**Remote-control football robots, set for two players**

**Who and why**
- A toy brand wants a gift that two children from age 6 can unpack and play against each other at once.
- Each player gets a palm-sized robot, a ball and a remote.
- It is a cheap product, made for the brand under contract. Cost matters in every choice.

**Volume**
- 200,000 sets a year, half the robots in one colour and half in another.

**Play**
- Moves forward and back at 0.25 m/s or more and turns on the spot, on tables and smooth indoor floors.
- Dribbles the ball, and shoots it at least 0.5 m.
- Plays music; its eyes light up.
- A child can pose the arms, and they stay put.
- Both players steer at the same time, from up to 3 m.
- Half an hour of play per charge, at 2 W average per robot.

**Size and mass**
- Robot: at most 135 mm tall.
- Remote: at most 55 × 60 × 30 mm. It stows on the robot, which must stand with it (27 g).
- Whole set without packaging: at most 400 g.

**Charging**
- The robot charges from a 5 V USB port with the brand's micro-USB B lead, and must not move off while on it.

**Safety and abuse**
- EN 71-1, EN IEC 62115 and ASTM F963.
- No loose item fits the 31.7 mm small-parts cylinder.
- Any cells that the user changes sit behind a cover that needs a tool, and its fastener stays with the cover.
- Survives falls of 850 mm.
- Takes a 50 N thumb push on face and chest, and a 70 N tug in any direction on whatever a child can grip.
- Hair on the floor must not stop it.

# The design

## What the play demands

I budget 135 g per robot, 27 g per remote and 6 g per ball, 336 g for the set. A robot then weighs 1.32 N, or 1.6 N with its remote stowed. Driving needs little force; the hard cases are a tall body on short feet, a stalled wheel, and a child's hands.

## Choices that set the layout

| Question | Taken | Rejected, and why |
|---|---|---|
| Moving | A wheel hidden in each foot | Walking: with 20 mm steps, 0.25 m/s takes 12.5 steps a second |
| Steering | One motor per leg | One motor and a steered roller: cannot turn on the spot |
| Shooting | Short reverse, then a charge | A kicker: a third actuator and driver in every robot |
| Control | Infrared | Radio: needs no line of sight, but costs a transceiver and radio approval |
| Remote's supply | Three LR44 cells, 5.7 g | Two AAA cells: about 23 g, nearly the whole 27 g |

The robot is 120 mm tall. The ball, 33 mm across, is wider than the gap between the toes, so both toes touch it and centre it.

## Staying upright

The tyres stand 54 mm apart. Toe rollers run 30 mm ahead of the axles and heel rollers 12 mm behind. I estimate the centre of mass 49 mm up and 4.6 mm ahead of the axles, so the robot normally runs on tyres and toes. The toes lift at 9.81 × 4.6 / 49 = 0.9 m/s², and it would fall over its heels at 9.81 × 16.3 / 49 = 3.3 m/s². Until the heels take weight, the tyres can grip harder than that, so the controller must ramp the motors. Reaching 0.35 m/s at 0.9 m/s² takes 70 mm, which is the run-up for a shot.

The heel rollers stand a nominal 0.2 mm clear of the floor. The stowed remote hangs about 36 mm behind the axles; 27 × 36 exceeds 135 × 4.6, so the robot leans back onto its heels, by about 1.5° with the rollers' play on their pins. The shared centre of mass is then (27 × 36 − 135 × 4.6) / 162 = 2.2 mm behind the axles, or about 3.5 mm with the lean, and the heels bear at 12 mm.

## A motor in the hip, a wheel in the foot

The can motor is 12 × 15.5 × 18.6 mm. With bosses and pinion it is 24.4 mm long; in line with the 5 mm wheel that makes 29.4 mm, and the foot has 28.2 mm inside. Standing in the hip it uses room that is otherwise empty, at the price of a right-angle mesh.

The ratio is 24/8 × 29/9 × 33/9 = 35.4. A single-start worm would do this in one mesh, but it locks when a child pushes the robot along.

| At one wheel | Value |
|---|---|
| Needed to accelerate at 0.9 m/s² | 0.135 × 0.9 × 10 / 2 = 0.6 mN m |
| Tyre slips, at friction 1 and half the weight | 0.66 N × 10 mm = 6.6 mN m |
| Motor stalled, 60% efficiency assumed | 1 × 35.4 × 0.6 = 21 mN m |
| Speed, 12,000 rpm at 3.7 V | 339 rpm, 0.35 m/s on a 20 mm tyre |

The tyre slips long before the motor stalls, so no clutch is needed. At 20 mN m one output tooth carries 3.0 N. The pinion tooth that drives it is the thinner, 0.54 mm at its root: 6 × 3.0 × 0.98 / (1.8 × 0.54²) = 34 MPa, which PA6 bears for a short stall. The two cluster gears run on 1.5 mm pins, and the 2 mm axle in moulded bores. If a wheel jams, the controller sees the current at a shunt and cuts that motor.

## Legs that cannot splay

Each leg hangs by a 2.4 mm lug clamped between the torso halves. About 24 mm lower, a catch reaches over a rail in the crotch with 0.15 mm of play, which limits splay to about 0.4°. Two bearers under the hip rest on the foot ahead of and behind the ankle, so the foot cannot rock.

## Arms that hold a pose

Swing, lift, elbow and wrist each have an O-ring squeezed by a fifth. Bare plastic friction would depend on tenths of a millimetre and fade with wear. An arm weighs under 10 g, so even with all of it at the 50 mm reach it needs 4.9 mN m; I expect at least 10 from each joint, still to be tested.

## Pieces, materials, processes

At 200,000 sets, moulds pay for every plastic piece. The two colours share all tools; only the resin changes.

| Pieces | Material | Process | What it asks |
|---|---|---|---|
| Shells, limbs, feet, buttons, trim, hubs, remote | ABS | Injection moulding | Halves, mostly 1.3 to 1.5 mm walls, draft |
| Visor | Smoked PC | Injection moulding | Polished cavity, hidden gate |
| Ball halves | ABS | Injection moulding, ultrasonic welding | Tongue and rebate |
| Pinion, rollers | Acetal | Injection moulding | Pinion teeth all in one mould half |
| Other gears | PA6 | Injection moulding | Fed through the hub, to stay round |
| Tyres | TPE | Injection moulding | Stretched onto the hub |
| Key mat | Silicone | Pressed over carbon pills | Thin web round each key |
| Axles | C10C steel | Cold heading | Knurl under gear and wheel |
| Cell contacts | Phosphor bronze | Stamping | Ribs protect them in a fall |
| Mask, pads, cushions | Foam | Die cutting | Flat outlines |
| Boards | FR4 | Etched, reflowed | 1.6 mm in the robot, against thumb pushes |

Bought: motors, cells, speaker, rear receiver, charging socket, switches, plugs, emitter, carbon pills, O-rings, pins, screws and nuts.

## Power and leads

A 3.7 V, 380 mAh pouch cell holds 1.4 Wh, or 42 minutes at 2 W. Foam cushions in its cradle let it swell. Seven leads pass through the 12 mm neck bore to the eye board. One infrared receiver looks forward through the visor, another backward at the player. Each kind of lead has a plug of its own width. The two motor leads are alike, so the final drive test must catch a swap.

## Building and opening it

1. Lay pins, gears, axle and motor in the inner leg half, close it, press on the wheel, and close the foot round ankle and rollers.
2. Build the arms round their O-rings.
3. Put buttons, inserts and main board in the torso front, then lay in legs and arms.
4. Put socket and cell in the torso rear, plug in, and close with three screws.
5. Close the helmet round neck and ears, then fit the back pack.

Changing the lithium cell means nine screws: pack, helmet, torso. The remote's cells need one, which stays in the door.

## Check against the brief

The model that follows doesn't yet have the new upper arm, elbow stop, swing stop and badge stop called for below, and they hold up its release.

| Target | Verdict |
|---|---|
| Height 135 mm | Met, 120 mm |
| Set 400 g | Met by estimate, 336 g |
| 0.25 m/s | To be tested near the end of a charge: 0.35 m/s unloaded at 3.7 V, but 0.29 at 3.0 V before friction and the driver's losses |
| Turning on the spot, two colours | Met: at friction 1 the tyres turn it with 1.1 N × 27 mm = 30 mN m, and the toe rollers, skidding sideways, resist with 0.2 N × 30 mm = 6 mN m |
| Dribbling, shot of 0.5 m | To be tested |
| 30 minutes at 2 W | Met with a new cell, 42 minutes |
| Remote 55 × 60 × 30 mm | Met, about 46 × 52 × 23 mm |
| Standing with 27 g stowed | Met by calculation, leaning about 1.5° |
| Music, lit eyes | Provided; loudness and brightness to be tested |
| Arms stay posed | To be tested |
| Two players, 3 m | To be tested; both remotes share one carrier, so commands can collide. Each lasts under 10 ms and is repeated every 50 ms for the green robot and every 70 ms for the blue, so the next ones get through |
| Micro-USB B | Met |
| No driving on the lead | Provided in the controller, to be tested |
| 31.7 mm cylinder | Met: the remote is 46 mm wide and the ball 33 mm; as a small ball it needs a warning on the packaging, because a child could choke on it |
| Tool-only cover, captive fastener | Cover met; the screw cannot drop out, but could be turned out through the door's thread, so its hold is to be tested |
| Push of 50 N | To be tested; the chest switch is the doubt, as the badge passes it the whole push. A stop that takes over at the end of the switch's travel has to be worked out before release |
| Tug of 70 N | Missed sideways on a straight arm at its swing stop: 15 N × 41 mm on the 6 × 4 mm stem gives 38 MPa, near ABS's yield. Head, legs, hands, ears, hook and remote are to be tested |
| Falls, hair, standards | To be tested |
| Cheap product | Not costed; moulds, bought parts and assembly have to be priced before release |

The slim arm stem is the first thing to change. In polyurethane elastomer instead of ABS, the upper arm would bend toward the tug; in a straight pull its eye, 1.8 mm wide on each side of the shoulder's boss, carries 70 / (2 × 1.8 × 4) = 4.9 MPa. But the arm's heel, which keeps the elbow from bending backward, reaches only about 1.6 mm into the forearm's way, and in elastomer it would give. An elbow stop that holds with a soft arm has to be worked out. That resin costs more, and the sideways tug, which pries the arm's cuff against the shoulder, has to be tested, as do the arm's hold at the elbow and its pose.

The swing stop has to change too. The cuff of a soft arm meets the shoulder once the arm has bent by about 45°, and 70 N at the fingertips then still acts about 38 mm from the swing's axis. The stop's lug is 4 × 1.8 mm and bears 6.8 mm from that axis, so before the arm stretches any further it would carry 70 × 38 / (6.8 × 4 × 1.8) = 54 MPa. A stronger stop, or one that slips and recovers, has to be worked out. The soles clear the floor by only 1.5 mm, which suits smooth floors and not carpet.

design.py (build123d, millimetres) builds the pieces and their assembly, and ends with product, the parts list, where each made piece names the folder of its shop programs. Its other words: bodies: what moves as one, the first standing still; joins: how the copies of a body hold; joints: a tree, each at 0 in the pose drawn; stops: copies that meet at the end of a range; couples: gears, screws, belts and cables; followers: pushed along until they touch; rolls: how it runs on the floor; cables: drawn only; order: each copy with the way it comes from, and how far; show: about six seconds of the product at work; along: threaded on before the wire is fixed; yearly: how many are made in a year; spec: the ratings, loads, sizes and flows of such a product; drives: what moves each axis; tools: tool points with their payload. Part 1 of 3:

FILE: design.py
"""Remote-control football robot the twin set of two robots, two balls and two remotes."""

import functools
import math
from bisect import bisect
from itertools import accumulate, combinations

from build123d import *


# A robot stands on z = 0 and faces -y; its left side is +x. Left-hand pieces are drawn, right-hand ones mirrored.
WALL, THIN, RIB, DRAFT, PLAY = 1.5, 1.3, 1.1, 1.0, 0.1
ROBOT_X, BALL_Y, REMOTE_X, REMOTE_Y = 56, -52.5, 140, -66
SIDES = (1, -1)

# Tapping screws of 2 mm, their bosses and their wells
PILOT_D, CLEAR_D, BOSS_D, WELL_D, TUBE_D, SEAT, SPIGOT, CORE_DRAFT = 1.6, 2.2, 4.2, 4.2, 6.3, 1.2, 1.0, 0.6
LEAD_IN, PCB, STIFF_PCB = 0.3, 1.0, 1.6  # the robot's two boards bear a thumb's push on badge and visor

# Helmet
HEAD_TOP, HEAD_MID, HEAD_LOW = 120, 93, 73.2
HEAD_HALF, HEAD_FRONT, HEAD_BACK = 24, 24, 23
HEAD_FULL = (3.0, 2.4, 2.55)  # how square it is: under the middle, over it, and in plan
BAND_Z, BAND_X, BAND_HIGH = (83.5, 105.5), 22.8, 0.9
EAR_Z, EAR_D, EAR_X, EAR_HIGH = 94.5, 18, 23.8, 4.5
EAR_NECK_D, EAR_FLANGE_D, EAR_SEAT_X = 10, 13, 21.9
# Half outlines are corners (x, z, radius)
VISOR = [(6.1, 105, 1), (8.1, 107.6, 1), (17.6, 107.6, 4), (18.5, 95, 40), (17.6, 83, 4.5), (6.4, 83, 1), (5, 84.1, 1)]
VISOR_LAP, VISOR_POST_D, VISOR_POSTS = 1.2, 2.4, [(s * 12, z) for s in SIDES for z in (86, 104)]  # the posts stand on the eye board
HELMET_SCREWS = [(s * x, z) for s in SIDES for x, z in ((13, 80), (10, 112.5))]
EYE_BOARD_Y, EYE_BOARD_SCREWS = -12, [(0, 80.2), (0, 109)]
EYE_BOARD = [(5.5, 112, 2), (5.5, 105.5, 1), (13.5, 105.5, 1), (13.5, 84.5, 1), (5.5, 84.5, 1), (5.5, 77.6, 2.5)]
EYES, EYE_D, RECEIVER_Z, MASK = [(-6.5, 98), (6.5, 98)], 7, 89.5, 3
EYE_MASK = [(8.7, 105, 1), (13, 100.7, 1), (13, 90, 1), (7, 84, 1)]
EYE_PLUGS = {"head": (0, 102.4), "nape": (0, 87.6)}
REAR_RECEIVER_Y, REAR_RECEIVER_Z, LENS_D = 15.2, 109.6, 4  # a second infrared receiver looks back at the player
SPEAKER_D, SPEAKER_HIGH, SPEAKER_Y, SPEAKER_Z = 20, 3.5, 18, 94.5
NECK_D, NECK_Z, THROAT_D, NECK_FLANGE_D, NECK_FLANGE_Z, NECK_BORE_D = 22, 73.1, 15, 19, 76.2, 12

# Torso rows: height, half width, depth in front, and depth behind
TORSO = [(26.5, 9, 11, 9), (27.3, 13.5, 16, 13), (33, 20, 21.5, 17.5), (42, 23.5, 24, 19), (53, 26.6, 24.3, 19.5),
         (57, 26, 23.5, 19.5), (65, 23, 20.8, 19), (71, 20.6, 17.5, 17), (73.3, 19, 13, 14), (73.6, 15, 9, 10)]
TORSO_FULL, FLANK_FULL, CHEST_WIDE = (3.2, 3.2, 2.4), (2.1, 2.1, 2.4), 1.12
CREASE = [6.5, 10, 14.5, 15, 13.5, 14, 15.5, 15.5, 14.5, 11]  # for each row, the x at which the chest meets a flank
COLLAR_Z, COLLAR_R, COLLAR_FALL = 70.8, 38, 8
BADGE = [(3.6, 63.9, 4), (6.7, 57.3, 2), (4.6, 50, 1)]
BADGE_Z, BUTTON_Z, BUTTON_SIZE, BUTTON_PROUD = 56, 43, (8, 5), 0.7
BUTTON_SEAT_Y, BUTTON_FLANGE, BUTTON_GAP, SWITCH_TRAVEL, SWITCH_HIGH = -18.4, 0.9, 0.3, 0.25, 1.5
INSERTS, INSERT_D, INSERT_Y, INSERT_SLOPE = [(-9.6, 64), (9.6, 64)], 6, -20.1, 21
INSERT_SEAT_Y = -16.4
DIMPLE_D, DIMPLE_DEEP = 1.1, 0.3
DIMPLES = [(s * (17.4 + 1.3 * column), 43.5 + 2.2 * row + 1.1 * column) for s in SIDES for column in range(3) for row in range(4)]
CROTCH_SCREW, HIP_SCREWS, TORSO_PINS = (0, 30.6), [(-16.5, 53), (16.5, 53)], [(-12.4, 69.8), (12.4, 69.8)]
MAIN_BOARD_Y, MAIN_BOARD = -15.5, [(14.7, 65.4, 1), (14.7, 59, 1), (13.7, 58, 1), (13.7, 34.5, 3)]  # wider above the hip bosses, so that the head socket stands clear of the cell
MAIN_BOARD_SCREWS = [(s * x, z) for s in SIDES for x, z in ((8.8, 38.6), (10.4, 56.5))]  # the upper two flank the badge's switch
PLUGS = {"left motor": (6.3, 45.3), "right motor": (-6.3, 45.3), "cell": (-8.3, 62.3), "charge": (8.3, 50.9), "head": (9.2, 62.7)}
WAYS = {"motor": 2, "cell": 3, "charge": 4, "nape": 5, "head": 7}  # each kind of lead has a JST SH plug of its own width
HEADER_HIGH, PLUG_HIGH, PLUG_PITCH = 4.25, 6.3, 1.0  # JST SH
CELL, CELL_R, CELL_Y, CELL_Z, CELL_PAD = (7.5, 20, 32), 2, -1, 50.2, (6, 28, 4)
CUSHION, CUSHION_SQUEEZED, CUSHION_Z = (8, 20, 1.5), 1.1, 54  # foam on the cell's back edge and on both sides, which lets it swell
CRADLE_Y, CRADLE_NOSE = -2.5, 0.7  # the mouth of the cell's cradle and its lead-in
USB_Z, USB_Y, USB_SCREWS, USB_OPENING = 39, 12.6, 7.5, (8, 3.2)  # micro-USB B
# Back pack rows: height, half width, depth
PACK_Y, PACK = 11, [(46, 9, 11), (46.4, 13, 14.5), (51, 15, 16), (70, 15, 16), (78, 14.5, 14.5), (79.5, 8, 10)]
PACK_FULL = (3.5, 3.5, 3.0)
PACK_SCREWS, PACK_SEAT_Y = [(-8.5, 56), (8.5, 56)], 20
HOOK_WIDE, HOOK_Y, HOOK_Z = 8, (26, 30.4, 31.9), (65, 66.8, 70.3)  # root, lip and back of the hook that the remote hangs on

# Leg, about its seam. Hip rows: height, half depth, width outside the seam, width inside it
LEG_X = 20.5
HIP = [(26, 14.5, 12, 13.5), (30, 14.5, 11.9, 13.5), (38, 13.5, 10.2, 13.2), (45, 11.5, 6.8, 13), (49.5, 10, 2.4, 13)]
HIP_FULL = (2.8, 2.8, 2.7)
ANKLE_D, ANKLE_FLANGE_D, ANKLE_BORE_D, ANKLE_Z, KEY = 15.6, 18, 13, (21.2, 22.45, 25.05), 2
LUG, LUG_R = 2.4, 3.4
RAIL_X, RAIL_Z = 5.3, (27, 29.8)  # inner face, root and top of the rail on each side of the crotch, from the torso's middle
CATCH_LONG, CATCH_SHELF, CATCH_PLAY = 10, 18, 0.15  # lip and shelf of the hip's catch, which reaches over the rail and keeps the leg from splaying
CATCH_Z = (28.4, 30.1, 32.1)  # edge of its lip, underside and top of its shelf
BEARER_Y, BEARER_Z = (10, 13), 24.9  # before and behind the ankle the hip bears on the foot, so that the foot cannot rock
# Wheel drive, 35 to 1; places are (y, z)
MODULE, SHIFT, BACKLASH = 0.4, 0.3, 0.04
WHEEL_ADDENDUM, TOOTH_DEPTH = 1.2, 2.45  # in modules; long teeth stay in mesh when the gears float on their pins
PINION, CROWN, MIDDLE, OUTPUT = 8, (24, 9), (29, 9), 33
MOTOR, MOTOR_X, MOTOR_Z, MOTOR_SHAFT_D, PINION_Z, PINION_LONG = (12, 15.5, 18.6), -4, 27.8, 1.0, 23.2, 3.2
WHEEL_D, WHEEL_WIDE, WHEEL_X, RIM_D, AXLE_D, AXLE_X = 20, 5, 3.4, 16, 2, (-9.6, 8.4)
AXLE_AT, CROWN_AT = (2.5, WHEEL_D / 2), (0, 19.3)
CASE_DEEP, CASE_TOP, LID, END_PLAY, PIN_D, GEAR_BORE_D, GEAR_PIN, SLEEVE_D, HUB_D = 7.6, 21.6, 1.4, 0.15, 1.5, 1.6, 10, 3.4, 3.8
MOTOR_BOSS_D, THRUST_PLAY = 4.4, 0.05  # the first mesh pushes the motor into its seat and the crown gear against the lid
CROWN_X, MIDDLE_X, OUTPUT_X = (-0.85, -1.75, -2.75), (-3.2, -4.7), (-5.3, -7.1)  # faces along the shafts
CROWN_TOOTH = (0.66, 0.1)  # thickness at root and tip; the teeth stand closest at their inner ends, and keep their backlash there
LEG_SCREWS, HIP_PINS = [(-14.6, 13), (8.4, 18.7)], [(-10.6, 31), (10.6, 31)]

# Foot rows from toe to heel: place, sole, top, half width
TOE_OUT = 7
FOOT = [(-37.6, 5, 8.5, 3), (-37.2, 3, 12, 8), (-33, 1.5, 18.5, 13.5), (-22, 1.5, 23.6, 15.6), (-10, 1.5, 24.6, 15.6),
        (5, 1.5, 24.6, 15.6), (14, 1.5, 24, 14), (18.8, 3, 19, 9), (19.2, 8, 14, 3)]
FOOT_FULL = (3.0, 2.8, 2.8)
INSTEP, INSTEP_Z, INSTEP_HIGH = 9.5, 5, 0.35
TOE_PLATE, TOE_LIP = [(4.8, 12.3, 1), (6, 6.5, 0.5)], [(6, 4.3, 1), (7.5, 1.6, 0.3)]
FOOT_SCREWS = [(-22, 17), (15.4, 13.6)]
ROLLER_D, ROLLER_WIDE, ROLLER_BORE_D, ROLLER_PIN, HEEL_LIFT = 7, 4, 1.7, 8, 0.2
ROLLERS = [(6, -28.5, ROLLER_D / 2), (0, 14.3, ROLLER_D / 2 + HEEL_LIFT)]  # toe and heel; the heel's runs just clear of the floor

# Arm: the shoulder swings about an axis that rises outward, and the upper arm lifts in its slot
SHOULDER_AT, SHOULDER_TILT = (30.2, 0, 66.2), 21
SHOULDER = [(-6.9, -7.2, 7.6, 6.6), (-4.8, -7.1, 9.7, 7.6), (1, -6.8, 10.5, 8.1), (6.5, -6.4, 8, 7.7), (9.6, -5.2, 3, 5.8), (9.8, -3.2, 0, 3.5)]
SHOULDER_FULL = (3.6, 3.0, 3.6)
SHOULDER_RING_D = 8
PEG_D, PEG_FLANGE_D, PEG_FLANGE, PEG_SEAT, PEG_LUG, PEG_ROOT = 8, 11, 1.8, -10, (4, 7.8), -4.7
SHOULDER_CORD, ARM_CORD, SQUEEZED, GROOVE, SHOULDER_O_RING_X = 1, 1.5, 0.8, 1.25, -8.6  # an O-ring brakes each joint of the arm
ARM_OUT, ARM_LONG, ELBOW_BEND = 38, 17, 84
LIFT, SWING = (-8, 55), (-90, 90)
BLADE, STEM, NOTCH_R, NOTCHES, ELBOW_D, CUFF_Z = 4, 6, 7.5, (30, 12, 5), 9, (-10.75, -12.2)
LIFT_SEAT = BLADE / 2 + SQUEEZED * ARM_CORD
ELBOW_RIBS, ELBOW_RIB_PITCH = 5, 1.1
TRUNNION_D, TRUNNION_X, ELBOW_X, ELBOW_GAP = 4, 5, 6.6, BLADE / 2 + PLAY
# Forearm rows from the wrist to the elbow: place, half depth, half width
FOREARM = [(-19.5, 5.5, 5.5), (-19.1, 7.3, 7), (-15, 9.3, 8.7), (-9.5, 9.3, 8.7), (-5.3, 7.5, 8), (-4.8, 5.8, 6.8)]
FOREARM_FULL = (3.0, 3.0, 3.0)
FOREARM_SCREW, WRIST_D, WRIST_FLANGE_D, WRIST_CORE_D, WRIST_R = (0, -10.8), 7, 9.8, 3.2, 0.5
HAND_WIDE, FINGERS, FINGER_GAP, THUMB_WIDE = 12, 4, 1, 3.4
FINGER = [(-5.3, -0.2, 0.8), (5.3, -0.2, 1), (6.6, -8.3, 3), (3.2, -13.4, 0.8), (1.2, -12, 0.8), (3.8, -7.9, 2), (3, -3.8, 1), (-5.3, -3.8, 0.8)]
THUMB = [(-4.6, -1.2, 0.5), (-2.2, -3, 0.5), (-4.6, -6.8, 1), (-2.8, -9.4, 0.7), (-4.8, -10.8, 0.8), (-7.6, -7, 2)]

# Ball
BALL_D, BALL_SEAM, BALL_SEAM_DEEP = 33, 0.5, 0.2

# Remote rows: height, half width, depth in front, and depth behind
REMOTE = [(0, 14.5, 7, 7), (0.6, 18, 9.5, 9.5), (5, 20, 11, 10.5), (20, 20.3, 11, 10.5), (33, 18.7, 11, 10.5), (44, 15.3, 10.8, 10), (49, 12.5, 9, 8), (49.8, 6, 5, 4)]
REMOTE_FULL = (4.5, 4.5, 3.5)
FLAP, FLAP_HIGH = [(12.5, 46.5, 5), (15.8, 30, 20), (15.8, 19.5, 2)], 0.6
STRAP_Z, POCKET_Z, POCKET_X, POCKET_DEEP, NUB_D = (14.5, 18.5), (11, 22, 29), (22.4, 23.2), 5.5, 9
BUCKLE, BUCKLE_HIGH, STRAP_ENDS, STRAP_ROOTS = [(16.2, 13.5, 0.5), (19.2, 13.5, 0.5), (19.2, 22, 0.5), (16.2, 22, 0.5)], 1.5, (9.6, 14.6), (8.4, 11)
KEY_Z, KEY_D, ROCKER, ROCKER_GAP, ROCKER_HOLE_D, ROCKER_DIP_D, ROCKER_DIP = 31, 6, 10.6, 2.4, 9, 8, 0.45
SMALL_KEYS, SMALL_KEY, KEY_Y = [(-4.7, 14.2), (4.7, 14.2)], (7.4, 5.6), -12.8
KEY_PADS = [(0, KEY_Z), *SMALL_KEYS, *((s * 6.2, KEY_Z + t * 5.6) for s in SIDES for t in SIDES)]
MAT, KEY_WEB, KEY_BOARD_Y, KEY_BOARD = 1.2, (1, 0.55), -6.5, [(8.8, 45.8, 1.5), (12.6, 39, 3), (12.6, 7.6, 1.5)]
PILL_D, PILL, PILL_PROUD = 3, 0.5, 0.2
KEY_POSTS = [(s * x, z) for s in SIDES for x, z in ((6.3, 43.6), (10.3, 9.9))]
REMOTE_SCREWS = [(s * x, z) for s in SIDES for x, z in ((15.2, 26), (15, 6))]
LR44_D, LR44_HIGH, BAY, BAY_Y, BAY_Z = 11.6, 5.4, (21, 12), 2.8, 19.5  # three LR44 cells in a row
CELL_STOP_X, CELL_STOP_Y, CELL_STOP_GAP, CELL_STOP_LEAD = 8.3, 6, 6.2, 1  # face, top, room between and lead-in of the ribs that stop the row of cells
DOOR, DOOR_Y, DOOR_Z, DOOR_SEAT_Y, DOOR_SCREW = (23.5, 25), (8.9, 10.3), 17.5, 7.3, (0, 8.8)
DOOR_HOOKS, DOOR_HOOK_WIDE, DOOR_HOOK_ROOT, DOOR_HOOK_REACH = (-6.5, 6.5), 4, 2.2, 1.8
CAPTIVE_LONG, WAIST_D, WAIST_LONG, KEEPER_D = 5, 1.4, 2.5, 2  # the door is tapped M2: the screw's waist turns freely in that thread, and the screw cannot drop or be pulled out
NUT_FLATS, NUT_HIGH, NUT_Y = 4, 1.6, DOOR_SEAT_Y - THIN  # ISO 4032 M2
CONTACT, CONTACT_WIDE, CONTACT_X, CONTACT_R, CONTACT_LEAN, CONTACT_LEAD = 0.25, 5.4, 9.3, 0.9, 11, 45
CONTACT_TAIL, CONTACT_STRAIGHTS, CONTACT_FREE = 4.4, (3, 7, 2), 5  # free, each leaf leans 5 degrees further and stands 0.8 into the row of cells
EMITTER_Z, EMITTER_PADS = 47, [(-1.25, 41.5), (1.25, 41.5)]
HOOK_SLOT, HOOK_SLOT_Z = (HOOK_WIDE + 0.8, 6), 39.2  # the channel lamps are seen through it

UPRIGHT = Plane((0, 0, 0), x_dir=(0, 0, 1), z_dir=(0, -1, 0))  # lofted upward, parted front from back
SIDEWAYS = Plane((0, 0, 0), x_dir=(0, 0, 1), z_dir=(1, 0, 0))  # lofted upward, parted left from right
FOOTED = (Align.CENTER, Align.CENTER, Align.MIN)
CUT, KEEP = Mode.SUBTRACT, Mode.INTERSECT


def at_y(y):
    """The plane at y, seen from the front: its points are (x, z), and it is extruded toward -y."""
    return Plane.XZ.offset(-y)


def at_x(x):
    """The plane at x, seen from the robot's left: its points are (y, z), and it is extruded toward +x."""
    return Plane.YZ.offset(x)


def cones(plane, spots, d, length, draft=CORE_DRAFT):
    """Round bosses or holes, d across at the plane, that widen by the draft."""
    grown, way = d + 2 * abs(length) * math.tan(math.radians(draft)), plane.z_dir * math.copysign(1, length)
    places = [Plane(plane.from_local_coords(spot), z_dir=way) for spot in spots]
    return [Solid.make_cone(d / 2, grown / 2, abs(length), p) if draft else Solid.make_cylinder(d / 2, abs(length), p) for p in places]


def bores(plane, spots, d, length, draft=0.0):
    """Holes with a lead-in."""
    return cones(plane, spots, d, length, -draft) + cones(plane, spots, d + 2 * LEAD_IN, math.copysign(LEAD_IN + 0.2, length), -45)


def pilots(plane, spots, length):
    return bores(plane, spots, PILOT_D, length, CORE_DRAFT)


def outline(corners, grow=0.0):
    """A face through corners (x, y, radius)."""
    with BuildSketch() as sketch:
        turning = sum(a[0] * b[1] - a[1] * b[0] for a, b in zip(corners, corners[1:] + corners[:1]))
        Polygon(*[c[:2] for c in (corners if turning > 0 else corners[::-1])], align=None)
        for x, y, radius in corners:
            if radius:
                fillet(sketch.vertices().sort_by_distance((x, y, 0))[0], radius)
        if grow:
            offset(amount=grow)
    return sketch.sketch


def both_sides(half):
    return half + [(-x, *rest) for x, *rest in reversed(half)]


def evenly(points, count):
    """So many steps of one length along a line of points."""
    run = [0, *accumulate(math.dist(a, b) for a, b in zip(points, points[1:]))]
    spots = [(bisect(run, s := run[-1] * k / count) - 1, s) for k in range(1, count)]
    between = [tuple(u + (v - u) * (s - run[i]) / (run[i + 1] - run[i]) for u, v in zip(points[i], points[i + 1])) for i, s in spots]
    return [points[0], *between, points[-1]]


def smooth(rows, count=24):
    """Rounds the corners of a table of rows."""
    for _ in range(5):
        cuts = [tuple(u + (v - u) * t for u, v in zip(a, b)) for a, b in zip(rows, rows[1:]) for t in (0.25, 0.75)]
        rows = [rows[0], *cuts[1:-1], rows[-1]]
    return evenly(rows, count)


def inset(rows, wall):
    """The rows of a body that lies one wall inside."""
    size = [(hi - lo) / 4 + deep / 2 for _, lo, hi, deep in rows]
    first, last, moved = rows[0][0], rows[-1][0], []
    for k, (x, lo, hi, deep) in enumerate(rows):
        a, b = max(k - 1, 0), min(k + 1, len(rows) - 1)
        step = wall * (1 + math.cos(math.atan2(size[b] - size[a], rows[b][0] - rows[a][0]))) / 2
        moved.append((x + wall * (first + last - 2 * x) / (last - first), lo + step, hi - step, deep - step))
    return moved


def section(row, full, crest, side, lean, past):
    """Half an outline across a loft: from the parting over its crest and back, leaning in by the draft."""
    x, lo, hi, deep = row
    top, slope, fine = lo + (hi - lo) * crest, math.tan(math.radians(DRAFT)), []
    for k in range(201):
        across, rise = math.cos(k * math.pi / 200), math.sin(k * math.pi / 200) if 0 < k < 200 else 0
        high = (deep + past) * rise ** (2 / full[2]) - past
        half, power = (hi - top, full[1]) if across > 0 else (top - lo, full[0])
        fine.append((x - lean * slope * high, top + (half - slope * high) * math.copysign(abs(across) ** (2 / power), across), side * high))
    points = evenly(fine, 16)
    ways = [Vector(-lean * slope * way, -slope, side * way).normalized() * math.dist(*points[:2]) for way in SIDES]
    return Wire([Edge.make_spline([Vector(p) for p in points], ways, parameters=list(range(17)), scale=False), Edge.make_line(points[-1], points[0])])


def half_body(rows, full, plane, side, wall=0.0, crest=0.5):
    """A smooth solid on one side of a parting, through rows (place, low, high, depth). With a wall it is the room inside, and reaches past the parting."""
    rows = inset(rows, wall) if wall else rows
    first, last = rows[0][0], rows[-1][0]
    return Solid.make_loft([plane * section(r, full, crest, side, (2 * r[0] - first - last) / (last - first), max(wall / 2, 0)) for r in rows])


# The skin. Side 1 is the front or the outer half, -1 the rear or the inner half.

@functools.cache
def helmet_body(side, wall=0.0):
    rows = []
    for k in range(-100, 101):
        x = (EAR_X - PLAY) * math.sin(k * math.pi / 200)
        low, top, deep = ((1 - abs(x / HEAD_HALF) ** n) ** (1 / n) for n in HEAD_FULL)
        rows.append((x, HEAD_MID - (HEAD_MID - HEAD_LOW) * low, HEAD_MID + (HEAD_TOP - HEAD_MID) * top, (HEAD_FRONT if side > 0 else HEAD_BACK) * deep))
    return half_body(evenly(rows, 22), HEAD_FULL, Plane.XZ, side, wall, crest=(HEAD_MID - HEAD_LOW) / (HEAD_TOP - HEAD_LOW))


@functools.cache
def chest_body(wall=0.0):
    return half_body(smooth([(z, -CHEST_WIDE * w, CHEST_WIDE * w, front) for z, w, front, _ in TORSO]), TORSO_FULL, UPRIGHT, 1, wall)


@functools.cache
def torso_body(side, wall=0.0):
    """The back is one loft. The front is what the flat chest and the rounder flanks have in common."""
    if side < 0:
        return half_body(smooth([(z, -w, w, back) for z, w, _, back in TORSO]), TORSO_FULL, UPRIGHT, side, wall)
    rise = lambda share, full: (1 - share ** full[0]) ** (1 / full[2])
    rows = [(z, -w, w, front * rise(x / w / CHEST_WIDE, TORSO_FULL) / rise(x / w, FLANK_FULL)) for (z, w, front, _), x in zip(TORSO, CREASE)]
    return half_body(smooth(rows), FLANK_FULL, UPRIGHT, side, wall) & chest_body(wall)


@functools.cache
def pack_body(wall=0.0):
    return half_body(smooth([(z, -w, w, deep) for z, w, deep in PACK]), PACK_FULL, UPRIGHT.offset(-PACK_Y), -1, wall)


@functools.cache
def hip_body(side, wall=0.0):
    return half_body(smooth([(z, -d, d, outer if side > 0 else inner) for z, d, outer, inner in HIP], 10), HIP_FULL, SIDEWAYS, side, wall)


@functools.cache
def foot_body(side, wall=0.0):
    return half_body(smooth(FOOT, 28), FOOT_FULL, Plane.YZ, side, wall, crest=0.47)


@functools.cache
def shoulder_body(side, wall=0.0):
    return half_body(smooth(SHOULDER, 16), SHOULDER_FULL, Plane.XZ, side, wall, crest=0.42)


@functools.cache
def forearm_body(side, wall=0.0):
    return half_body(smooth([(z, -d, d, w) for z, d, w in FOREARM], 16), FOREARM_FULL, SIDEWAYS, side, wall)


@functools.cache
def remote_body(side, wall=0.0):
    return half_body(smooth([(z, -w, w, front if side > 0 else back) for z, w, front, back in REMOTE]), REMOTE_FULL, UPRIGHT, side, wall)


def prism(plane, face, length, taper=0.0):
    """A face pushed out from a plane; a taper narrows it."""
    with BuildPart() as part:
        with BuildSketch(plane):
            add(face)
        extrude(amount=length, taper=taper)
    return part.part


def ring(corners, axis=Axis.Z):
    """A body of revolution through corners (x, z)."""
    with BuildPart() as part:
        with BuildSketch(Plane.XZ):
            add(outline([(*c, 0)[:3] for c in corners]))
        revolve(axis=axis)
    return part.part


def mirrored(piece):
    with BuildPart() as part:
        add(piece)
        mirror(about=Plane.YZ, mode=Mode.REPLACE)
    return part.part


def well_holes(plane, spots, way, spigot=SPIGOT, hole=CLEAR_D):
    """What is cut from a screw's well: a pilot for the boss, the hole in the seat, and the room for head and driver."""
    holes = cones(plane.offset(way * (spigot + SEAT)), spots, WELL_D, way * 30) + cones(plane, spots, hole, way * 4, 0)
    return holes + (cones(plane.offset(way * spigot), spots, BOSS_D + PLAY, -way * 2, 3) if spigot else [])


def spigots(plane, spots, way):
    """The ends of screw bosses, which enter the wells of the other half."""
    return cones(plane, spots, BOSS_D, way * SPIGOT, -8)


# Head

def helmet_room(side):
    """The room in a helmet half, with a level floor under the neck's flange."""
    with BuildPart() as room:
        add(helmet_body(side, WALL))
        with Locations(Pos(0, 0, NECK_FLANGE_Z - 2 * PLAY) * Rot(-side * DRAFT, 0, 0)):
            Box(60, 60, 10, align=(Align.CENTER, Align.CENTER, Align.MAX), mode=CUT)
    return room.part


def key_strip(reach, grow=0.0):
    """The two keys of a throat, along y."""
    return outline([(s * (KEY / 2 + grow + rise), t * (reach + grow - 4 * rise), 0) for s, t, rise in
                    ((1, 1, 0), (-1, 1, 0), (-1, 1, 0.8), (-1, -1, 0.8), (-1, -1, 0), (1, -1, 0), (1, -1, 0.8), (1, 1, 0.8))])


def helmet_openings():
    """The holes in the seam, for the ears and the neck."""
    with BuildPart() as holes:
        add(cones(at_x(-30), [(0, EAR_Z)], EAR_NECK_D + 2 * PLAY, 60, 0))
        add(cones(at_x(-EAR_SEAT_X), [(0, EAR_Z)], EAR_FLANGE_D + 4 * PLAY, 2 * EAR_SEAT_X, 0))
        with BuildSketch(Plane.XY.offset(HEAD_LOW - 2)):
            Circle(THROAT_D / 2 + PLAY)
            add(key_strip(NECK_FLANGE_D / 2 - 1, PLAY))
        extrude(amount=7)
    return holes.part


def visor_window(grow=0.0):
    return prism(at_y(-9), outline(both_sides(VISOR), grow + 0.1), 17, CORE_DRAFT)


def make_helmet_front():
    with BuildPart() as room:
        add(helmet_room(1))
        add(cones(at_y(1), HELMET_SCREWS, BOSS_D, 25), mode=CUT)
        add(cones(at_y(EYE_BOARD_Y), EYE_BOARD_SCREWS, BOSS_D, 15), mode=CUT)
    with BuildPart() as part:
        add(helmet_body(1))
        add(room.part, mode=CUT)
        add(helmet_openings(), mode=CUT)
        add(visor_window(), mode=CUT)
        add(spigots(at_y(0), HELMET_SCREWS, -1))
        add(pilots(at_y(SPIGOT), HELMET_SCREWS, 12), mode=CUT)
        add(pilots(at_y(EYE_BOARD_Y), EYE_BOARD_SCREWS, 6), mode=CUT)
    return part.part


def lens_hole(grow=0.0):
    """The rear receiver's hole, which widens outward."""
    spot, d = [(0, REAR_RECEIVER_Z)], LENS_D + 2 * PLAY + 2 * grow
    return cones(at_y(REAR_RECEIVER_Y), spot, d, -1.2, 0) + cones(at_y(REAR_RECEIVER_Y + 1.2), spot, d, -7, 15)


def make_helmet_rear():
    with BuildPart() as band:
        add(helmet_body(-1, -BAND_HIGH))
        with BuildSketch(at_y(-1)):
            with Locations((0, sum(BAND_Z) / 2)):
                Rectangle(2 * BAND_X, BAND_Z[1] - BAND_Z[0])
        extrude(amount=-30, taper=DRAFT, mode=KEEP)
    with BuildPart() as room:
        add(helmet_room(-1))
        add(cones(at_y(-1), HELMET_SCREWS, TUBE_D, -25, DRAFT), mode=CUT)
        with BuildSketch(at_y(-1)):
            with Locations([(x, z - 3) for x, z in HELMET_SCREWS if z < EAR_Z]):
                Rectangle(3, 4)
        extrude(amount=-25, taper=-DRAFT, mode=CUT)
        add(cones(at_y(SPEAKER_Y - 2), [(0, SPEAKER_Z)], SPEAKER_D + 2 * RIB + 0.2, -10, 2 * DRAFT), mode=CUT)
        add(cones(at_y(REAR_RECEIVER_Y), [(0, REAR_RECEIVER_Z)], LENS_D + 2 * PLAY + 2 * RIB, -6, 10), mode=CUT)
        add(cones(at_y(SPEAKER_Y), [(0, SPEAKER_Z)], SPEAKER_D + 0.2, 3, DRAFT))
        add(cones(at_y(SPEAKER_Y - 1), [(0, SPEAKER_Z)], SPEAKER_D - 2, -3.6, -DRAFT))
    with BuildPart() as part:
        add(helmet_body(-1))
        add(band.part)
        add(room.part, mode=CUT)
        add(helmet_openings(), mode=CUT)
        add(well_holes(at_y(0), HELMET_SCREWS, -1), mode=CUT)
        add(lens_hole(), mode=CUT)
        with BuildSketch(at_y(SPEAKER_Y)):  # grille
            with Locations((0, SPEAKER_Z)):
                Circle(0.8)
                with PolarLocations(3.4, 6):
                    Circle(0.8)
                with PolarLocations(6.8, 12):
                    Circle(0.8)
        extrude(amount=-10, mode=CUT)
    return part.part


def visor_lands(grow=0.0):
    """What blunts the visor's two side edges."""
    with BuildPart() as lands:
        with BuildSketch(at_x(0)):
            with Locations((0, EAR_Z)):
                Ellipse(15 + grow, 17 + grow)
        extrude(amount=22, both=True)
    return lands.part


def make_visor():
    with BuildPart() as flange:
        add(helmet_body(1, WALL + PLAY))
        with BuildSketch(at_y(-9)):  # a tab behind the window's upper and lower edge
            with Locations((0, EAR_Z)):
                Rectangle(20, 30)
            add(outline(both_sides(VISOR), VISOR_LAP), mode=KEEP)
        extrude(amount=20, mode=KEEP)
    with BuildPart() as room:
        add(helmet_body(1, WALL + 1.3))
        add(visor_lands())
        add(cones(at_y(EYE_BOARD_Y), VISOR_POSTS, VISOR_POST_D, 12, DRAFT), mode=CUT)
    with BuildPart() as part:
        add(helmet_body(1, 0.15))
        add(visor_window(-0.15), mode=KEEP)
        add(flange.part)
        add(room.part, mode=CUT)
    return part.part


def make_ear_cap():
    seat = EAR_SEAT_X - PLAY - EAR_X
    with BuildPart() as part:
        with BuildSketch(Plane.XZ):
            add(outline([(0, EAR_HIGH, 0), (3.6, EAR_HIGH, 0), (3.8, EAR_HIGH - 0.25, 0), (4.2, EAR_HIGH - 0.25, 0), (4.4, EAR_HIGH - 0.05, 0),
                         (5.8, EAR_HIGH - 0.2, 0.4), (6.2, EAR_HIGH - 0.9, 0), (EAR_D / 2 - 0.8, EAR_HIGH - 1.3, 1), (EAR_D / 2 - 0.03, 1, 0), (EAR_D / 2, 0, 0),
                         (EAR_NECK_D / 2, 0, 0), (EAR_NECK_D / 2, seat, 0), (EAR_FLANGE_D / 2, seat, 0), (EAR_FLANGE_D / 2 - 0.2, seat - RIB, 0),
                         (EAR_NECK_D / 2 - THIN, seat - RIB, 0), (EAR_NECK_D / 2 - WALL, EAR_HIGH - 1.7, 0.5), (0, EAR_HIGH - 1.7, 0)]))
        revolve(axis=Axis.Z)
    return part.part


def make_eye_mask():  # foam between eye board and visor that keeps the two eyes apart
    with BuildPart() as part:
        with BuildSketch():
            add(outline(both_sides(EYE_MASK)))
            with Locations(EYES):
                Circle(EYE_D / 2, mode=CUT)
            with Locations((0, RECEIVER_Z)):
                RectangleRounded(8, 5, 1, mode=CUT)
        extrude(amount=MASK)
    return part.part


def make_eye_board():
    with BuildPart() as part:
        with BuildSketch():
            add(outline(both_sides(EYE_BOARD)))
            with Locations(EYE_BOARD_SCREWS):
                Circle(CLEAR_D / 2, mode=CUT)
        extrude(amount=STIFF_PCB)
    return part.part


# Torso

SHOULDER_PLACE = Pos(SHOULDER_AT) * Rot(0, -SHOULDER_TILT, 0)


def hip_openings():
    """The room that the two hips take, with play."""
    first, last, rims = HIP[0][0], HIP[-1][0], []
    for z, deep, outer, inner in smooth(HIP, 10):
        lean, gap = (2 * z - first - last) / (last - first), 2.5 * PLAY
        halves = [section((z + lean * gap, -deep - gap, deep + gap, wide + gap), HIP_FULL, 0.5, side, 0, 0) for side, wide in zip(SIDES, (outer, inner))]
        rims.append(SIDEWAYS.offset(LEG_X) * Wire([half.edges().filter_by(GeomType.BSPLINE)[0] for half in halves]))
    hip = Solid.make_loft(rims)
    return [hip, hip.mirror(Plane.YZ)]


def shoulder_bores():
    r, deep, (near, far) = PEG_D / 2 + PLAY, PEG_D / 2 + SQUEEZED * SHOULDER_CORD, (SHOULDER_O_RING_X - s * GROOVE * SHOULDER_CORD / 2 for s in SIDES)
    bore = ring([(PEG_SEAT - 1, 0), (PEG_SEAT - 1, r), (near, r), (near, deep), (far, deep), (far, r), (PEG_SEAT + 7, r), (PEG_SEAT + 7, 0)], Axis.X).solid().moved(SHOULDER_PLACE)
    return [bore, bore.mirror(Plane.YZ)]


def collar(side, grow=0.0):
    """The hollow round the neck, which falls toward the chest."""
    fall = COLLAR_FALL if side > 0 else -DRAFT
    return cones(at_y(40), [(0, COLLAR_R)], 2 * (COLLAR_R + grow), 80, 0)[0].moved(Pos(0, 0, COLLAR_Z) * Rot(fall, 0, 0))


def neck_bore(grow=0.0):
    """The way for the leads, from the torso into the helmet."""
    wide, narrow = NECK_D / 2 - WALL + grow, NECK_BORE_D / 2 + grow
    return ring([(0, 67.7), (wide, 67.7), (wide, NECK_Z - WALL - 0.2 + grow), (narrow, NECK_Z - WALL + grow), (narrow, 80), (0, 80)])


def torso_shell(side, fittings):
    """A torso half with its half of the neck and of the shoulder bearings; fittings stand in its room."""
    with BuildPart() as neck:
        add(ring([(0, 66), (NECK_D / 2, 66), (NECK_D / 2, NECK_Z - 0.1), (THROAT_D / 2, NECK_Z), (THROAT_D / 2, NECK_FLANGE_Z), (NECK_FLANGE_D / 2, NECK_FLANGE_Z + 0.1),
                  (NECK_FLANGE_D / 2, NECK_FLANGE_Z + 1.2), (0, NECK_FLANGE_Z + 1.5)]))
        add(prism(Plane.XY.offset(NECK_Z - 1), key_strip(NECK_FLANGE_D / 2 - 1), NECK_FLANGE_Z - NECK_Z + 1.5))
        split(bisect_by=Plane.XZ, keep=Keep.TOP if side > 0 else Keep.BOTTOM)
    with BuildPart() as bearing:
        with BuildSketch(at_y(side)):
            with Locations((PEG_SEAT + 1.2, 0)):
                Rectangle(2.4, 17)
        extrude(amount=side * 22, taper=-CORE_DRAFT)
        if side < 0:  # stops of the shoulder's swing
            with BuildSketch(at_y(PEG_LUG[0] / 2)):
                with Locations([(PEG_SEAT - 0.7, s * (PEG_FLANGE_D / 2 + 1.5)) for s in SIDES]):
                    Rectangle(3, 2.4)
            extrude(amount=-20, taper=-CORE_DRAFT)
    bearings = bearing.part.moved(SHOULDER_PLACE)
    with BuildPart() as room:
        add(torso_body(side, WALL))
        add(collar(side, WALL), mode=CUT)
        add([bearings, mirrored(bearings)], mode=CUT)
        with BuildSketch(at_y(side)):
            with Locations([(x, z + 1.5) for x, z in TORSO_PINS]):
                SlotOverall(6.6, 3.6, rotation=90)
            with Locations([(s * (RAIL_X + THIN / 2), sum(RAIL_Z) / 2) for s in SIDES]):  # the rails for the hips' catches
                Rectangle(THIN, RAIL_Z[1] - RAIL_Z[0])
        extrude(amount=side * 20, taper=-CORE_DRAFT, mode=CUT)
        add(fittings, mode=CUT)
    with BuildPart() as part:
        add(torso_body(side))
        add(collar(side), mode=CUT)
        add(neck.part)
        add(room.part, mode=CUT)
        add(neck_bore(), mode=CUT)
        add(hip_openings(), mode=CUT)
        add(shoulder_bores(), mode=CUT)
    return part.part


def badge_outline(grow=0.0):
    return outline(both_sides(BADGE), grow)


def button_outline(grow=0.0):
    with BuildSketch() as sketch:
        with Locations((0, BUTTON_Z)):
            SlotOverall(BUTTON_SIZE[0] + 2 * grow, BUTTON_SIZE[1] + 2 * grow)
    return sketch.sketch


def chest_windows():
    windows = [prism(at_y(BUTTON_SEAT_Y + 1), shape(0.35), 10, DRAFT) for shape in (badge_outline, button_outline)]
    return windows + cones(at_y(INSERT_SEAT_Y + 1), INSERTS, INSERT_D + 0.3, 9, -DRAFT)


def make_torso_front():
    with BuildPart() as fittings:
        add([prism(at_y(BUTTON_SEAT_Y), shape(0.35 + RIB), 8, -DRAFT) for shape in (badge_outline, button_outline)])
        add(cones(at_y(INSERT_SEAT_Y), INSERTS, INSERT_D + 0.3 + 2 * RIB, 8))
        add(cones(at_y(MAIN_BOARD_Y), MAIN_BOARD_SCREWS, BOSS_D, 10))
        add(cones(at_y(-LUG / 2), HIP_SCREWS, BOSS_D + 0.4, 24))
        add(cones(at_y(1), [CROTCH_SCREW], BOSS_D, 24))
        with BuildSketch(at_y(-0.5)):
            with Locations((CROTCH_SCREW[0], CROTCH_SCREW[1] - 2.5)):
                Rectangle(2.6, 3)
        extrude(amount=20, taper=-CORE_DRAFT)
    with BuildPart() as dimples:
        add(cones(at_y(-12), DIMPLES, DIMPLE_D, 14, 0))
        add(torso_body(1, DIMPLE_DEEP), mode=CUT)
    with BuildPart() as part:
        add(torso_shell(1, fittings.part))
        add(chest_windows(), mode=CUT)
        add(dimples.part, mode=CUT)
        add(spigots(at_y(0), [CROTCH_SCREW], -1))
        add(cones(at_y(0), TORSO_PINS, 1.6, -1.8, -4))
        add(pilots(at_y(SPIGOT), [CROTCH_SCREW], 12), mode=CUT)
        add(pilots(at_y(-LUG / 2), HIP_SCREWS, 17), mode=CUT)
        add(pilots(at_y(MAIN_BOARD_Y), MAIN_BOARD_SCREWS, 5), mode=CUT)
    return part.part


CELL_BACK = CELL_Y + CELL[1] / 2


def cradle_walls():
    """The cell's two side walls, its floor and its roof, seen from the front."""
    with BuildSketch() as walls:
        with Locations([(s * (CELL[0] / 2 + CUSHION_SQUEEZED + PLAY + THIN / 2), CUSHION_Z) for s in SIDES]):
            Rectangle(THIN, CUSHION[1] + 2)
        with Locations([(0, CELL_Z + s * (CELL[2] / 2 + 2 * PLAY + RIB / 2)) for s in SIDES]):
            Rectangle(CELL[0], RIB)
    return walls.sketch


def make_torso_rear():
    usb_screws = [(s * USB_SCREWS, USB_Z) for s in SIDES]
    with BuildPart() as fittings:
        add(cones(at_y(-1), [CROTCH_SCREW], TUBE_D, -22))
        add(cones(at_y(LUG / 2), HIP_SCREWS, TUBE_D, -22))
        add(cones(at_y(USB_Y), usb_screws, BOSS_D, -8))
        add(cones(at_y(PACK_SEAT_Y - 7), PACK_SCREWS, BOSS_D, -8))
        with BuildSketch(at_y(CELL_BACK + CUSHION_SQUEEZED)):  # two ribs back the cell along its edge
            with Locations([(s * 1.7, CUSHION_Z) for s in SIDES]):
                Rectangle(RIB, CUSHION[1] + 2)
        extrude(amount=-11, taper=-CORE_DRAFT)
    with BuildPart() as cradle:
        add(prism(at_y(CRADLE_Y), cradle_walls(), -23, -CORE_DRAFT))
        add(torso_body(-1, WALL / 2), mode=KEEP)
        add(prism(at_y(CRADLE_Y), cradle_walls(), CRADLE_Y, -CORE_DRAFT))
        add(prism(at_y(CRADLE_Y), cradle_walls(), CRADLE_NOSE, 25))
    with BuildPart() as part:
        add(torso_shell(-1, fittings.part))
        add(cradle.part)
        add(cones(at_y(PACK_SEAT_Y), PACK_SCREWS, BOSS_D + 0.6, 1.6, 5))
        add(well_holes(at_y(0), [CROTCH_SCREW], -1) + well_holes(at_y(LUG / 2), HIP_SCREWS, -1, 0), mode=CUT)
        add(bores(at_y(0), TORSO_PINS, 1.7, -9, CORE_DRAFT), mode=CUT)
        add(pilots(at_y(USB_Y), usb_screws, -4.6), mode=CUT)
        add(pilots(at_y(PACK_SEAT_Y), PACK_SCREWS, 5.8), mode=CUT)
        with BuildSketch(at_y(USB_Y + 2)):  # micro-USB B
            with Locations((0, USB_Z)):
                RectangleRounded(*USB_OPENING, 0.8)
        extrude(amount=-8, mode=CUT)
    return part.part


def hook_window():
    """The opening in front of the hook's lip, through which the core forms it."""
    corners = [(HOOK_WIDE / 2 + 0.3, HOOK_Z[2] + 0.3, 0), (HOOK_WIDE / 2 + 0.3, HOOK_Z[1], 0)]
    return prism(at_y(HOOK_Y[1] + 0.5), outline(both_sides(corners)), 7, -DRAFT)


def make_back_pack():
    (root, lip, back), (low, seat, top) = HOOK_Y, HOOK_Z
    with BuildPart() as hook:
        with BuildSketch(at_x(0)):
            Polygon((root, low), (back, low), (back, top), (lip + 0.5, top), (lip, top - 0.8), (lip, seat), (root, seat - 0.1), align=None)
        extrude(amount=HOOK_WIDE, both=True)
        add(prism(at_y(root), outline(both_sides([(HOOK_WIDE / 2, top + 1, 0), (HOOK_WIDE / 2, low, 0)])), root - back, DRAFT), mode=KEEP)
    with BuildPart() as room:
        add(pack_body(WALL))
        add(cones(at_y(PACK_SEAT_Y), PACK_SCREWS, TUBE_D, -10), mode=CUT)
    with BuildPart() as part:
        add(pack_body())
        add(room.part, mode=CUT)
        add(torso_body(-1, -PLAY), mode=CUT)
        add(helmet_body(-1, -0.6), mode=CUT)
        add(well_holes(at_y(PACK_SEAT_Y), PACK_SCREWS, -1, 0), mode=CUT)
        add(hook_window(), mode=CUT)
        add(hook.part)
    return part.part


def push_button(shape, z, pockets):
    """A cap that follows the chest, with a flange behind it and a stem that stands just clear of the switch."""
    back = BUTTON_SEAT_Y + BUTTON_FLANGE
    with BuildPart() as part:
        add(prism(at_y(BUTTON_SEAT_Y), shape(0.1), 10, DRAFT))
        add(chest_body(-BUTTON_PROUD), mode=KEEP)
        add(prism(at_y(back), shape(0.8), BUTTON_FLANGE))
        add(cones(at_y(back), [(0, z)], 2, back - MAIN_BOARD_Y + SWITCH_HIGH + BUTTON_GAP, 0))
        add(pockets, mode=CUT)
    return part.part


def make_badge():
    with BuildPart() as pocket:
        add(prism(at_y(BUTTON_SEAT_Y + BUTTON_FLANGE), badge_outline(-1.2), 10, DRAFT))
        add(chest_body(0.7), mode=KEEP)
        add(cones(at_y(BUTTON_SEAT_Y + BUTTON_FLANGE), [(0, BADGE_Z)], 2.4, 10), mode=CUT)
    return push_button(badge_outline, BADGE_Z, pocket.part)


def make_power_button():
    return push_button(button_outline, BUTTON_Z, cones(at_y(BUTTON_SEAT_Y + BUTTON_FLANGE), [(s * 2, BUTTON_Z) for s in SIDES], 1.8, 5.2, -CORE_DRAFT))


def make_chest_insert():
    high = INSERT_SEAT_Y - INSERT_Y
    with BuildPart() as part:
        Cone(INSERT_D / 2 + 0.06, INSERT_D / 2 - 0.06, high + 3, align=FOOTED)
        split(bisect_by=Plane.XY.rotated((-INSERT_SLOPE, 0, 0)).moved(Pos(0, 0, high)), keep=Keep.BOTTOM)
        with Locations((0, 0, -0.9)):
            Cylinder(INSERT_D / 2 + 0.7, 0.9, align=FOOTED)
        add(cones(Plane.XY.offset(high - 1), [(0, 0)], 2.6, 4, 8), mode=CUT)
        add(cones(Plane.XY.offset(high - 2.2), [(0, 0)], 3, -4, 2), mode=CUT)
    return part.part


def make_main_board():
    with BuildPart() as part:
        with BuildSketch():
            add(outline(both_sides(MAIN_BOARD)))
            with Locations(MAIN_BOARD_SCREWS):
                Circle(CLEAR_D / 2, mode=CUT)
        extrude(amount=STIFF_PCB)
    return part.part


def make_cell_pad():
    with BuildPart() as part:
        with BuildSketch():
            RectangleRounded(*CELL_PAD[:2], 1)
        extrude(amount=CELL_PAD[2])
    return part.part


def make_cell_cushion():
    with BuildPart() as part:
        with BuildSketch():
            RectangleRounded(*CUSHION[:2], 1)
        extrude(amount=CUSHION[2])
    return part.part


# Wheel drive

def meeting(a, ra, b, rb):
    """The point ra from a and rb from b, on the side of the toe."""
    d = math.dist(a, b)
    turn = math.atan2(b[1] - a[1], b[0] - a[0]) + math.acos((ra ** 2 + d ** 2 - rb ** 2) / (2 * ra * d))
    return a[0] + ra * math.cos(turn), a[1] + ra * math.sin(turn)


def in_mesh(at, teeth, angle, other_at, other_teeth):
    """The angle at which a gear meshes with one that stands at the given angle."""
    line = math.degrees(math.atan2(other_at[1] - at[1], other_at[0] - at[0]))
    return line + 180 + (180 - (angle - line) * teeth) / other_teeth


MIDDLE_AT = meeting(AXLE_AT, MODULE * (OUTPUT + MIDDLE[1]) / 2, CROWN_AT, MODULE * (MIDDLE[0] + CROWN[1]) / 2)
MIDDLE_ANGLE = in_mesh(AXLE_AT, OUTPUT, 0, MIDDLE_AT, MIDDLE[1])
CROWN_ANGLE = in_mesh(MIDDLE_AT, MIDDLE[0], MIDDLE_ANGLE, CROWN_AT, CROWN[1])
PINION_ANGLE = (180 - (CROWN_ANGLE - 90) * CROWN[0]) / PINION
OUTPUT_ROOM, MIDDLE_ROOM, CROWN_ROOM = (MODULE * (z / 2 + 1) + 0.4 for z in (OUTPUT, MIDDLE[0], CROWN[0] + 1))


def spur(teeth, shift, addendum=1.0):
    """Involute teeth of 20 degrees, the first on +x."""
    pitch, pressure = MODULE * teeth / 2, math.radians(20)
    base, tip = pitch * math.cos(pressure), pitch + MODULE * (addendum + shift)
    root = tip - MODULE * TOOTH_DEPTH
    thick = MODULE * (math.pi / 2 + 2 * shift * math.tan(pressure)) - BACKLASH

    def flank(r, middle, way):
        lean = math.acos(min(base / r, 1))
        turn = middle + way * (thick / (2 * pitch) + math.tan(pressure) - pressure - math.tan(lean) + lean)
        return r * math.cos(turn), r * math.sin(turn)

    low = max(base, root)
    with BuildSketch() as sketch:
        with BuildLine():
            for k in range(teeth):
                middle = 2 * math.pi * k / teeth
                for way in SIDES:
                    ThreePointArc(*(flank(r, middle, way) for r in (low, (low + tip) / 2, tip)))
                    if root < low:
                        Line(flank(root, middle, way), flank(low, middle, way))
                Line(flank(tip, middle, -1), flank(tip, middle, 1))
                Line(flank(root, middle, 1), flank(root, middle + 2 * math.pi / teeth, -1))
        make_face()
    return sketch.sketch


def make_pinion():
    with BuildPart() as part:
        with BuildSketch():
            add(spur(PINION, SHIFT))
        extrude(amount=PINION_LONG)
        add(bores(Plane.XY.offset(PINION_LONG), [(0, 0)], MOTOR_SHAFT_D - 0.01, -5), mode=CUT)
    return part.part


def make_crown_gear():
    back, face, tips = CROWN_X
    pitch, (root, land) = MODULE * CROWN[0] / 2, (thick / 2 for thick in CROWN_TOOTH)
    with BuildPart() as tooth:
        with BuildSketch(at_x(pitch - 0.45)):
            Polygon((-root, face), (-land, tips), (land, tips), (root, face), align=None)
        extrude(amount=1)
    with BuildPart() as part:
        with BuildSketch(Plane.XY.offset(face)):
            Circle(pitch + 0.6)
        extrude(amount=back - face)
        with PolarLocations(0, CROWN[0]):
            add(tooth.part)
        with BuildSketch(Plane.XY.offset(face)):
            add(spur(CROWN[1], SHIFT))
        extrude(amount=END_PLAY - CASE_DEEP - face)
        add(cones(Plane.XY.offset(back), [(0, 0)], SLEEVE_D, -THRUST_PLAY - back, 0))
        Cylinder(GEAR_BORE_D / 2, 20, mode=CUT)
    return part.part

def make_middle_gear():
    with BuildPart() as part:
        with BuildSketch(Plane.XY.offset(MIDDLE_X[1])):
            add(spur(MIDDLE[0], -SHIFT, WHEEL_ADDENDUM))
        extrude(amount=MIDDLE_X[0] - MIDDLE_X[1])
        with BuildSketch(Plane.XY.offset(MIDDLE_X[1])):
            add(spur(MIDDLE[1], SHIFT))
        extrude(amount=END_PLAY - CASE_DEEP - MIDDLE_X[1])
        add(cones(Plane.XY.offset(-END_PLAY), [(0, 0)], SLEEVE_D, MIDDLE_X[0] + END_PLAY))
        Cylinder(GEAR_BORE_D / 2, 20, mode=CUT)
    return part.part


def make_output_gear():
    with BuildPart() as part:
        with BuildSketch(Plane.XY.offset(OUTPUT_X[1])):
            add(spur(OUTPUT, -SHIFT, WHEEL_ADDENDUM))
        extrude(amount=OUTPUT_X[0] - OUTPUT_X[1])
        add(cones(Plane.XY.offset(-END_PLAY), [(0, 0)], HUB_D, OUTPUT_X[0] + END_PLAY))
        add(cones(Plane.XY.offset(OUTPUT_X[1]), [(0, 0)], HUB_D, END_PLAY - CASE_DEEP - OUTPUT_X[1], 0))
        add(bores(Plane.XY.offset(-END_PLAY), [(0, 0)], AXLE_D - 0.06, -10), mode=CUT)
    return part.part


def make_axle():  # knurled under the gear and the wheel
    with BuildPart() as part:
        with Locations((0, 0, AXLE_X[0])):
            Cylinder(AXLE_D / 2, AXLE_X[1] - AXLE_X[0], align=FOOTED)
        chamfer(part.edges().filter_by(GeomType.CIRCLE), 0.25)
    return part.part


def make_wheel_hub():  # its skirt laps the lid's boss, and keeps hair off the axle
    rim, bore = RIM_D / 2, AXLE_D / 2 - 0.015
    with BuildPart() as part:
        with BuildSketch(Plane.XZ):
            Polygon((bore + 0.3, 0), (2.65, 0), (2.7, -1.3), (3.6, -1.3), (3.65, 0), (rim + 0.7, 0), (rim + 0.7, 0.9), (rim + 0.04, 0.9), (rim, WHEEL_WIDE - 0.3), (rim - 0.3, WHEEL_WIDE), (rim - 1.2, WHEEL_WIDE),
                    (rim - 1.3, THIN), (2.4, THIN), (2.3, WHEEL_WIDE), (bore, WHEEL_WIDE), (bore, 0.3), align=None)
        revolve(axis=Axis.Z)
    return part.part


def make_tyre():
    with BuildPart() as part:
        with BuildSketch(Plane.XZ):
            add(outline([(RIM_D / 2 - 0.2, 0.9, 0), (WHEEL_D / 2, 0.9, 0.8), (WHEEL_D / 2, WHEEL_WIDE, 0.8), (RIM_D / 2 - 0.2, WHEEL_WIDE, 0)]))
        revolve(axis=Axis.Z)
    return part.part


def make_roller():
    with BuildPart() as part:
        with BuildSketch(Plane.XZ):
            add(outline([(ROLLER_BORE_D / 2, -ROLLER_WIDE / 2, 0), (ROLLER_D / 2 - 0.1, -ROLLER_WIDE / 2, 0.6), (ROLLER_D / 2, 0, 0),
                         (ROLLER_D / 2 - 0.1, ROLLER_WIDE / 2, 0.6), (ROLLER_BORE_D / 2, ROLLER_WIDE / 2, 0)]))
        revolve(axis=Axis.Z)
    return part.part


# Legs: each is the hip, the ankle and the gear case in one, in two halves

def belted(a, ra, b, rb):
    """Two circles and what a belt round them would enclose."""
    line, lean = math.atan2(b[1] - a[1], b[0] - a[0]), math.acos((ra - rb) / math.dist(a, b))
    corners = [(c[0] + r * math.cos(line + way * lean), c[1] + r * math.sin(line + way * lean)) for c, r, way in ((a, ra, -1), (b, rb, -1), (b, rb, 1), (a, ra, 1))]
    with BuildSketch() as sketch:
        with BuildLine():
            Line(*corners[:2])
            ThreePointArc(corners[1], (b[0] + rb * math.cos(line), b[1] + rb * math.sin(line)), corners[2])
            Line(*corners[2:])
            ThreePointArc(corners[3], (a[0] - ra * math.cos(line), a[1] - ra * math.sin(line)), corners[0])
        make_face()
    return sketch.sketch


def gear_room(grow=0.0):
    return belted(AXLE_AT, OUTPUT_ROOM + grow, MIDDLE_AT, MIDDLE_ROOM + grow)


def crown_hood(grow=0.0):
    return outline(both_sides([(CROWN_ROOM + RIB + grow, CASE_TOP + grow, 0), (CROWN_ROOM + RIB + grow, CROWN_AT[1] - 5, 0)]))


def motor_outline(grow=0.0):
    with BuildSketch() as sketch:
        Circle(MOTOR[1] / 2 + grow)
        Rectangle(MOTOR[0] + 2 * grow, 20, mode=KEEP)
    return sketch.sketch


def ankle_bore(low, grow=0.0):
    top = HIP[0][0] + 0.2 + grow
    return ring([(0, low - 0.15 - grow), (1, low - 0.15 - grow), (ANKLE_BORE_D / 2 + grow, low - grow), (ANKLE_BORE_D / 2 + grow, top), (1, top + 0.15), (0, top + 0.15)])


def leg_shell(side):
    """Half a hip with the motor's cradle, on half an ankle."""
    under, low, high = ANKLE_Z
    with BuildPart() as ankle:
        add(ring([(0, under - 0.2), (ANKLE_FLANGE_D / 2, under), (ANKLE_FLANGE_D / 2, low - 0.05), (ANKLE_D / 2, low), (ANKLE_D / 2, high),
                  (ANKLE_FLANGE_D / 2, high + 0.05), (ANKLE_FLANGE_D / 2, HIP[0][0] + 0.6), (0, HIP[0][0] + 0.6)]))
        add(prism(Plane.XY.offset(low - 0.5), key_strip(ANKLE_FLANGE_D / 2 - 0.3), high - low + 1).rotate(Axis.Z, 90))
        for way in SIDES:
            with BuildSketch(at_y(way * BEARER_Y[0])):
                add(outline(both_sides([(2.6, HIP[0][0] + 0.6, 0), (1, BEARER_Z, 0)])))
            extrude(amount=way * (BEARER_Y[0] - BEARER_Y[1]))
        split(bisect_by=Plane.YZ, keep=Keep.TOP if side > 0 else Keep.BOTTOM)
    with BuildPart() as cradle:
        with BuildSketch(at_x(-side)):
            with Locations((0, MOTOR_Z + 7.5), (0, MOTOR_Z + 15)):
                Rectangle(32, 1)
        extrude(amount=side * 16, taper=-CORE_DRAFT)
        with BuildSketch(Plane.XY.offset(MOTOR_Z)):
            with Locations((MOTOR_X, 0)):
                add(motor_outline(0.05))
                if side < 0:
                    Rectangle(6, MOTOR[1] + 0.1, align=(Align.MIN, Align.CENTER))
        extrude(amount=MOTOR[2], mode=CUT)
        with BuildSketch(at_x(-side)):
            with Locations([(y + math.copysign(1.5, y), z) for y, z in HIP_PINS]):
                SlotOverall(6.6, 3.6)
        extrude(amount=side * 16, taper=-CORE_DRAFT)
    with BuildPart() as room:
        add(hip_body(side, WALL))
        add(cradle.part, mode=CUT)
    with BuildPart() as part:
        add(hip_body(side))
        add(ankle.part)
        add(room.part, mode=CUT)
    return part.part


def lead_notch():
    return prism(Plane.XY.offset(HIP[-1][0] - 3), outline([(1, -6.9, 0), (1, -3.3, 0), (-8.5, -3.5, 1), (-8.5, -6.7, 1)]), 5)


CATCH_X = RAIL_X - CATCH_PLAY - LEG_X


def catch_window():
    """The room for the torso's rail behind the catch's lip, and the opening through which the core forms it."""
    low, under, _ = CATCH_Z
    return prism(at_x(CATCH_X), outline(both_sides([(CATCH_LONG / 2 + 2 * PLAY, under, 0), (CATCH_LONG / 2 + 2 * PLAY, low - PLAY, 0)])), 4.5, -3 * DRAFT)
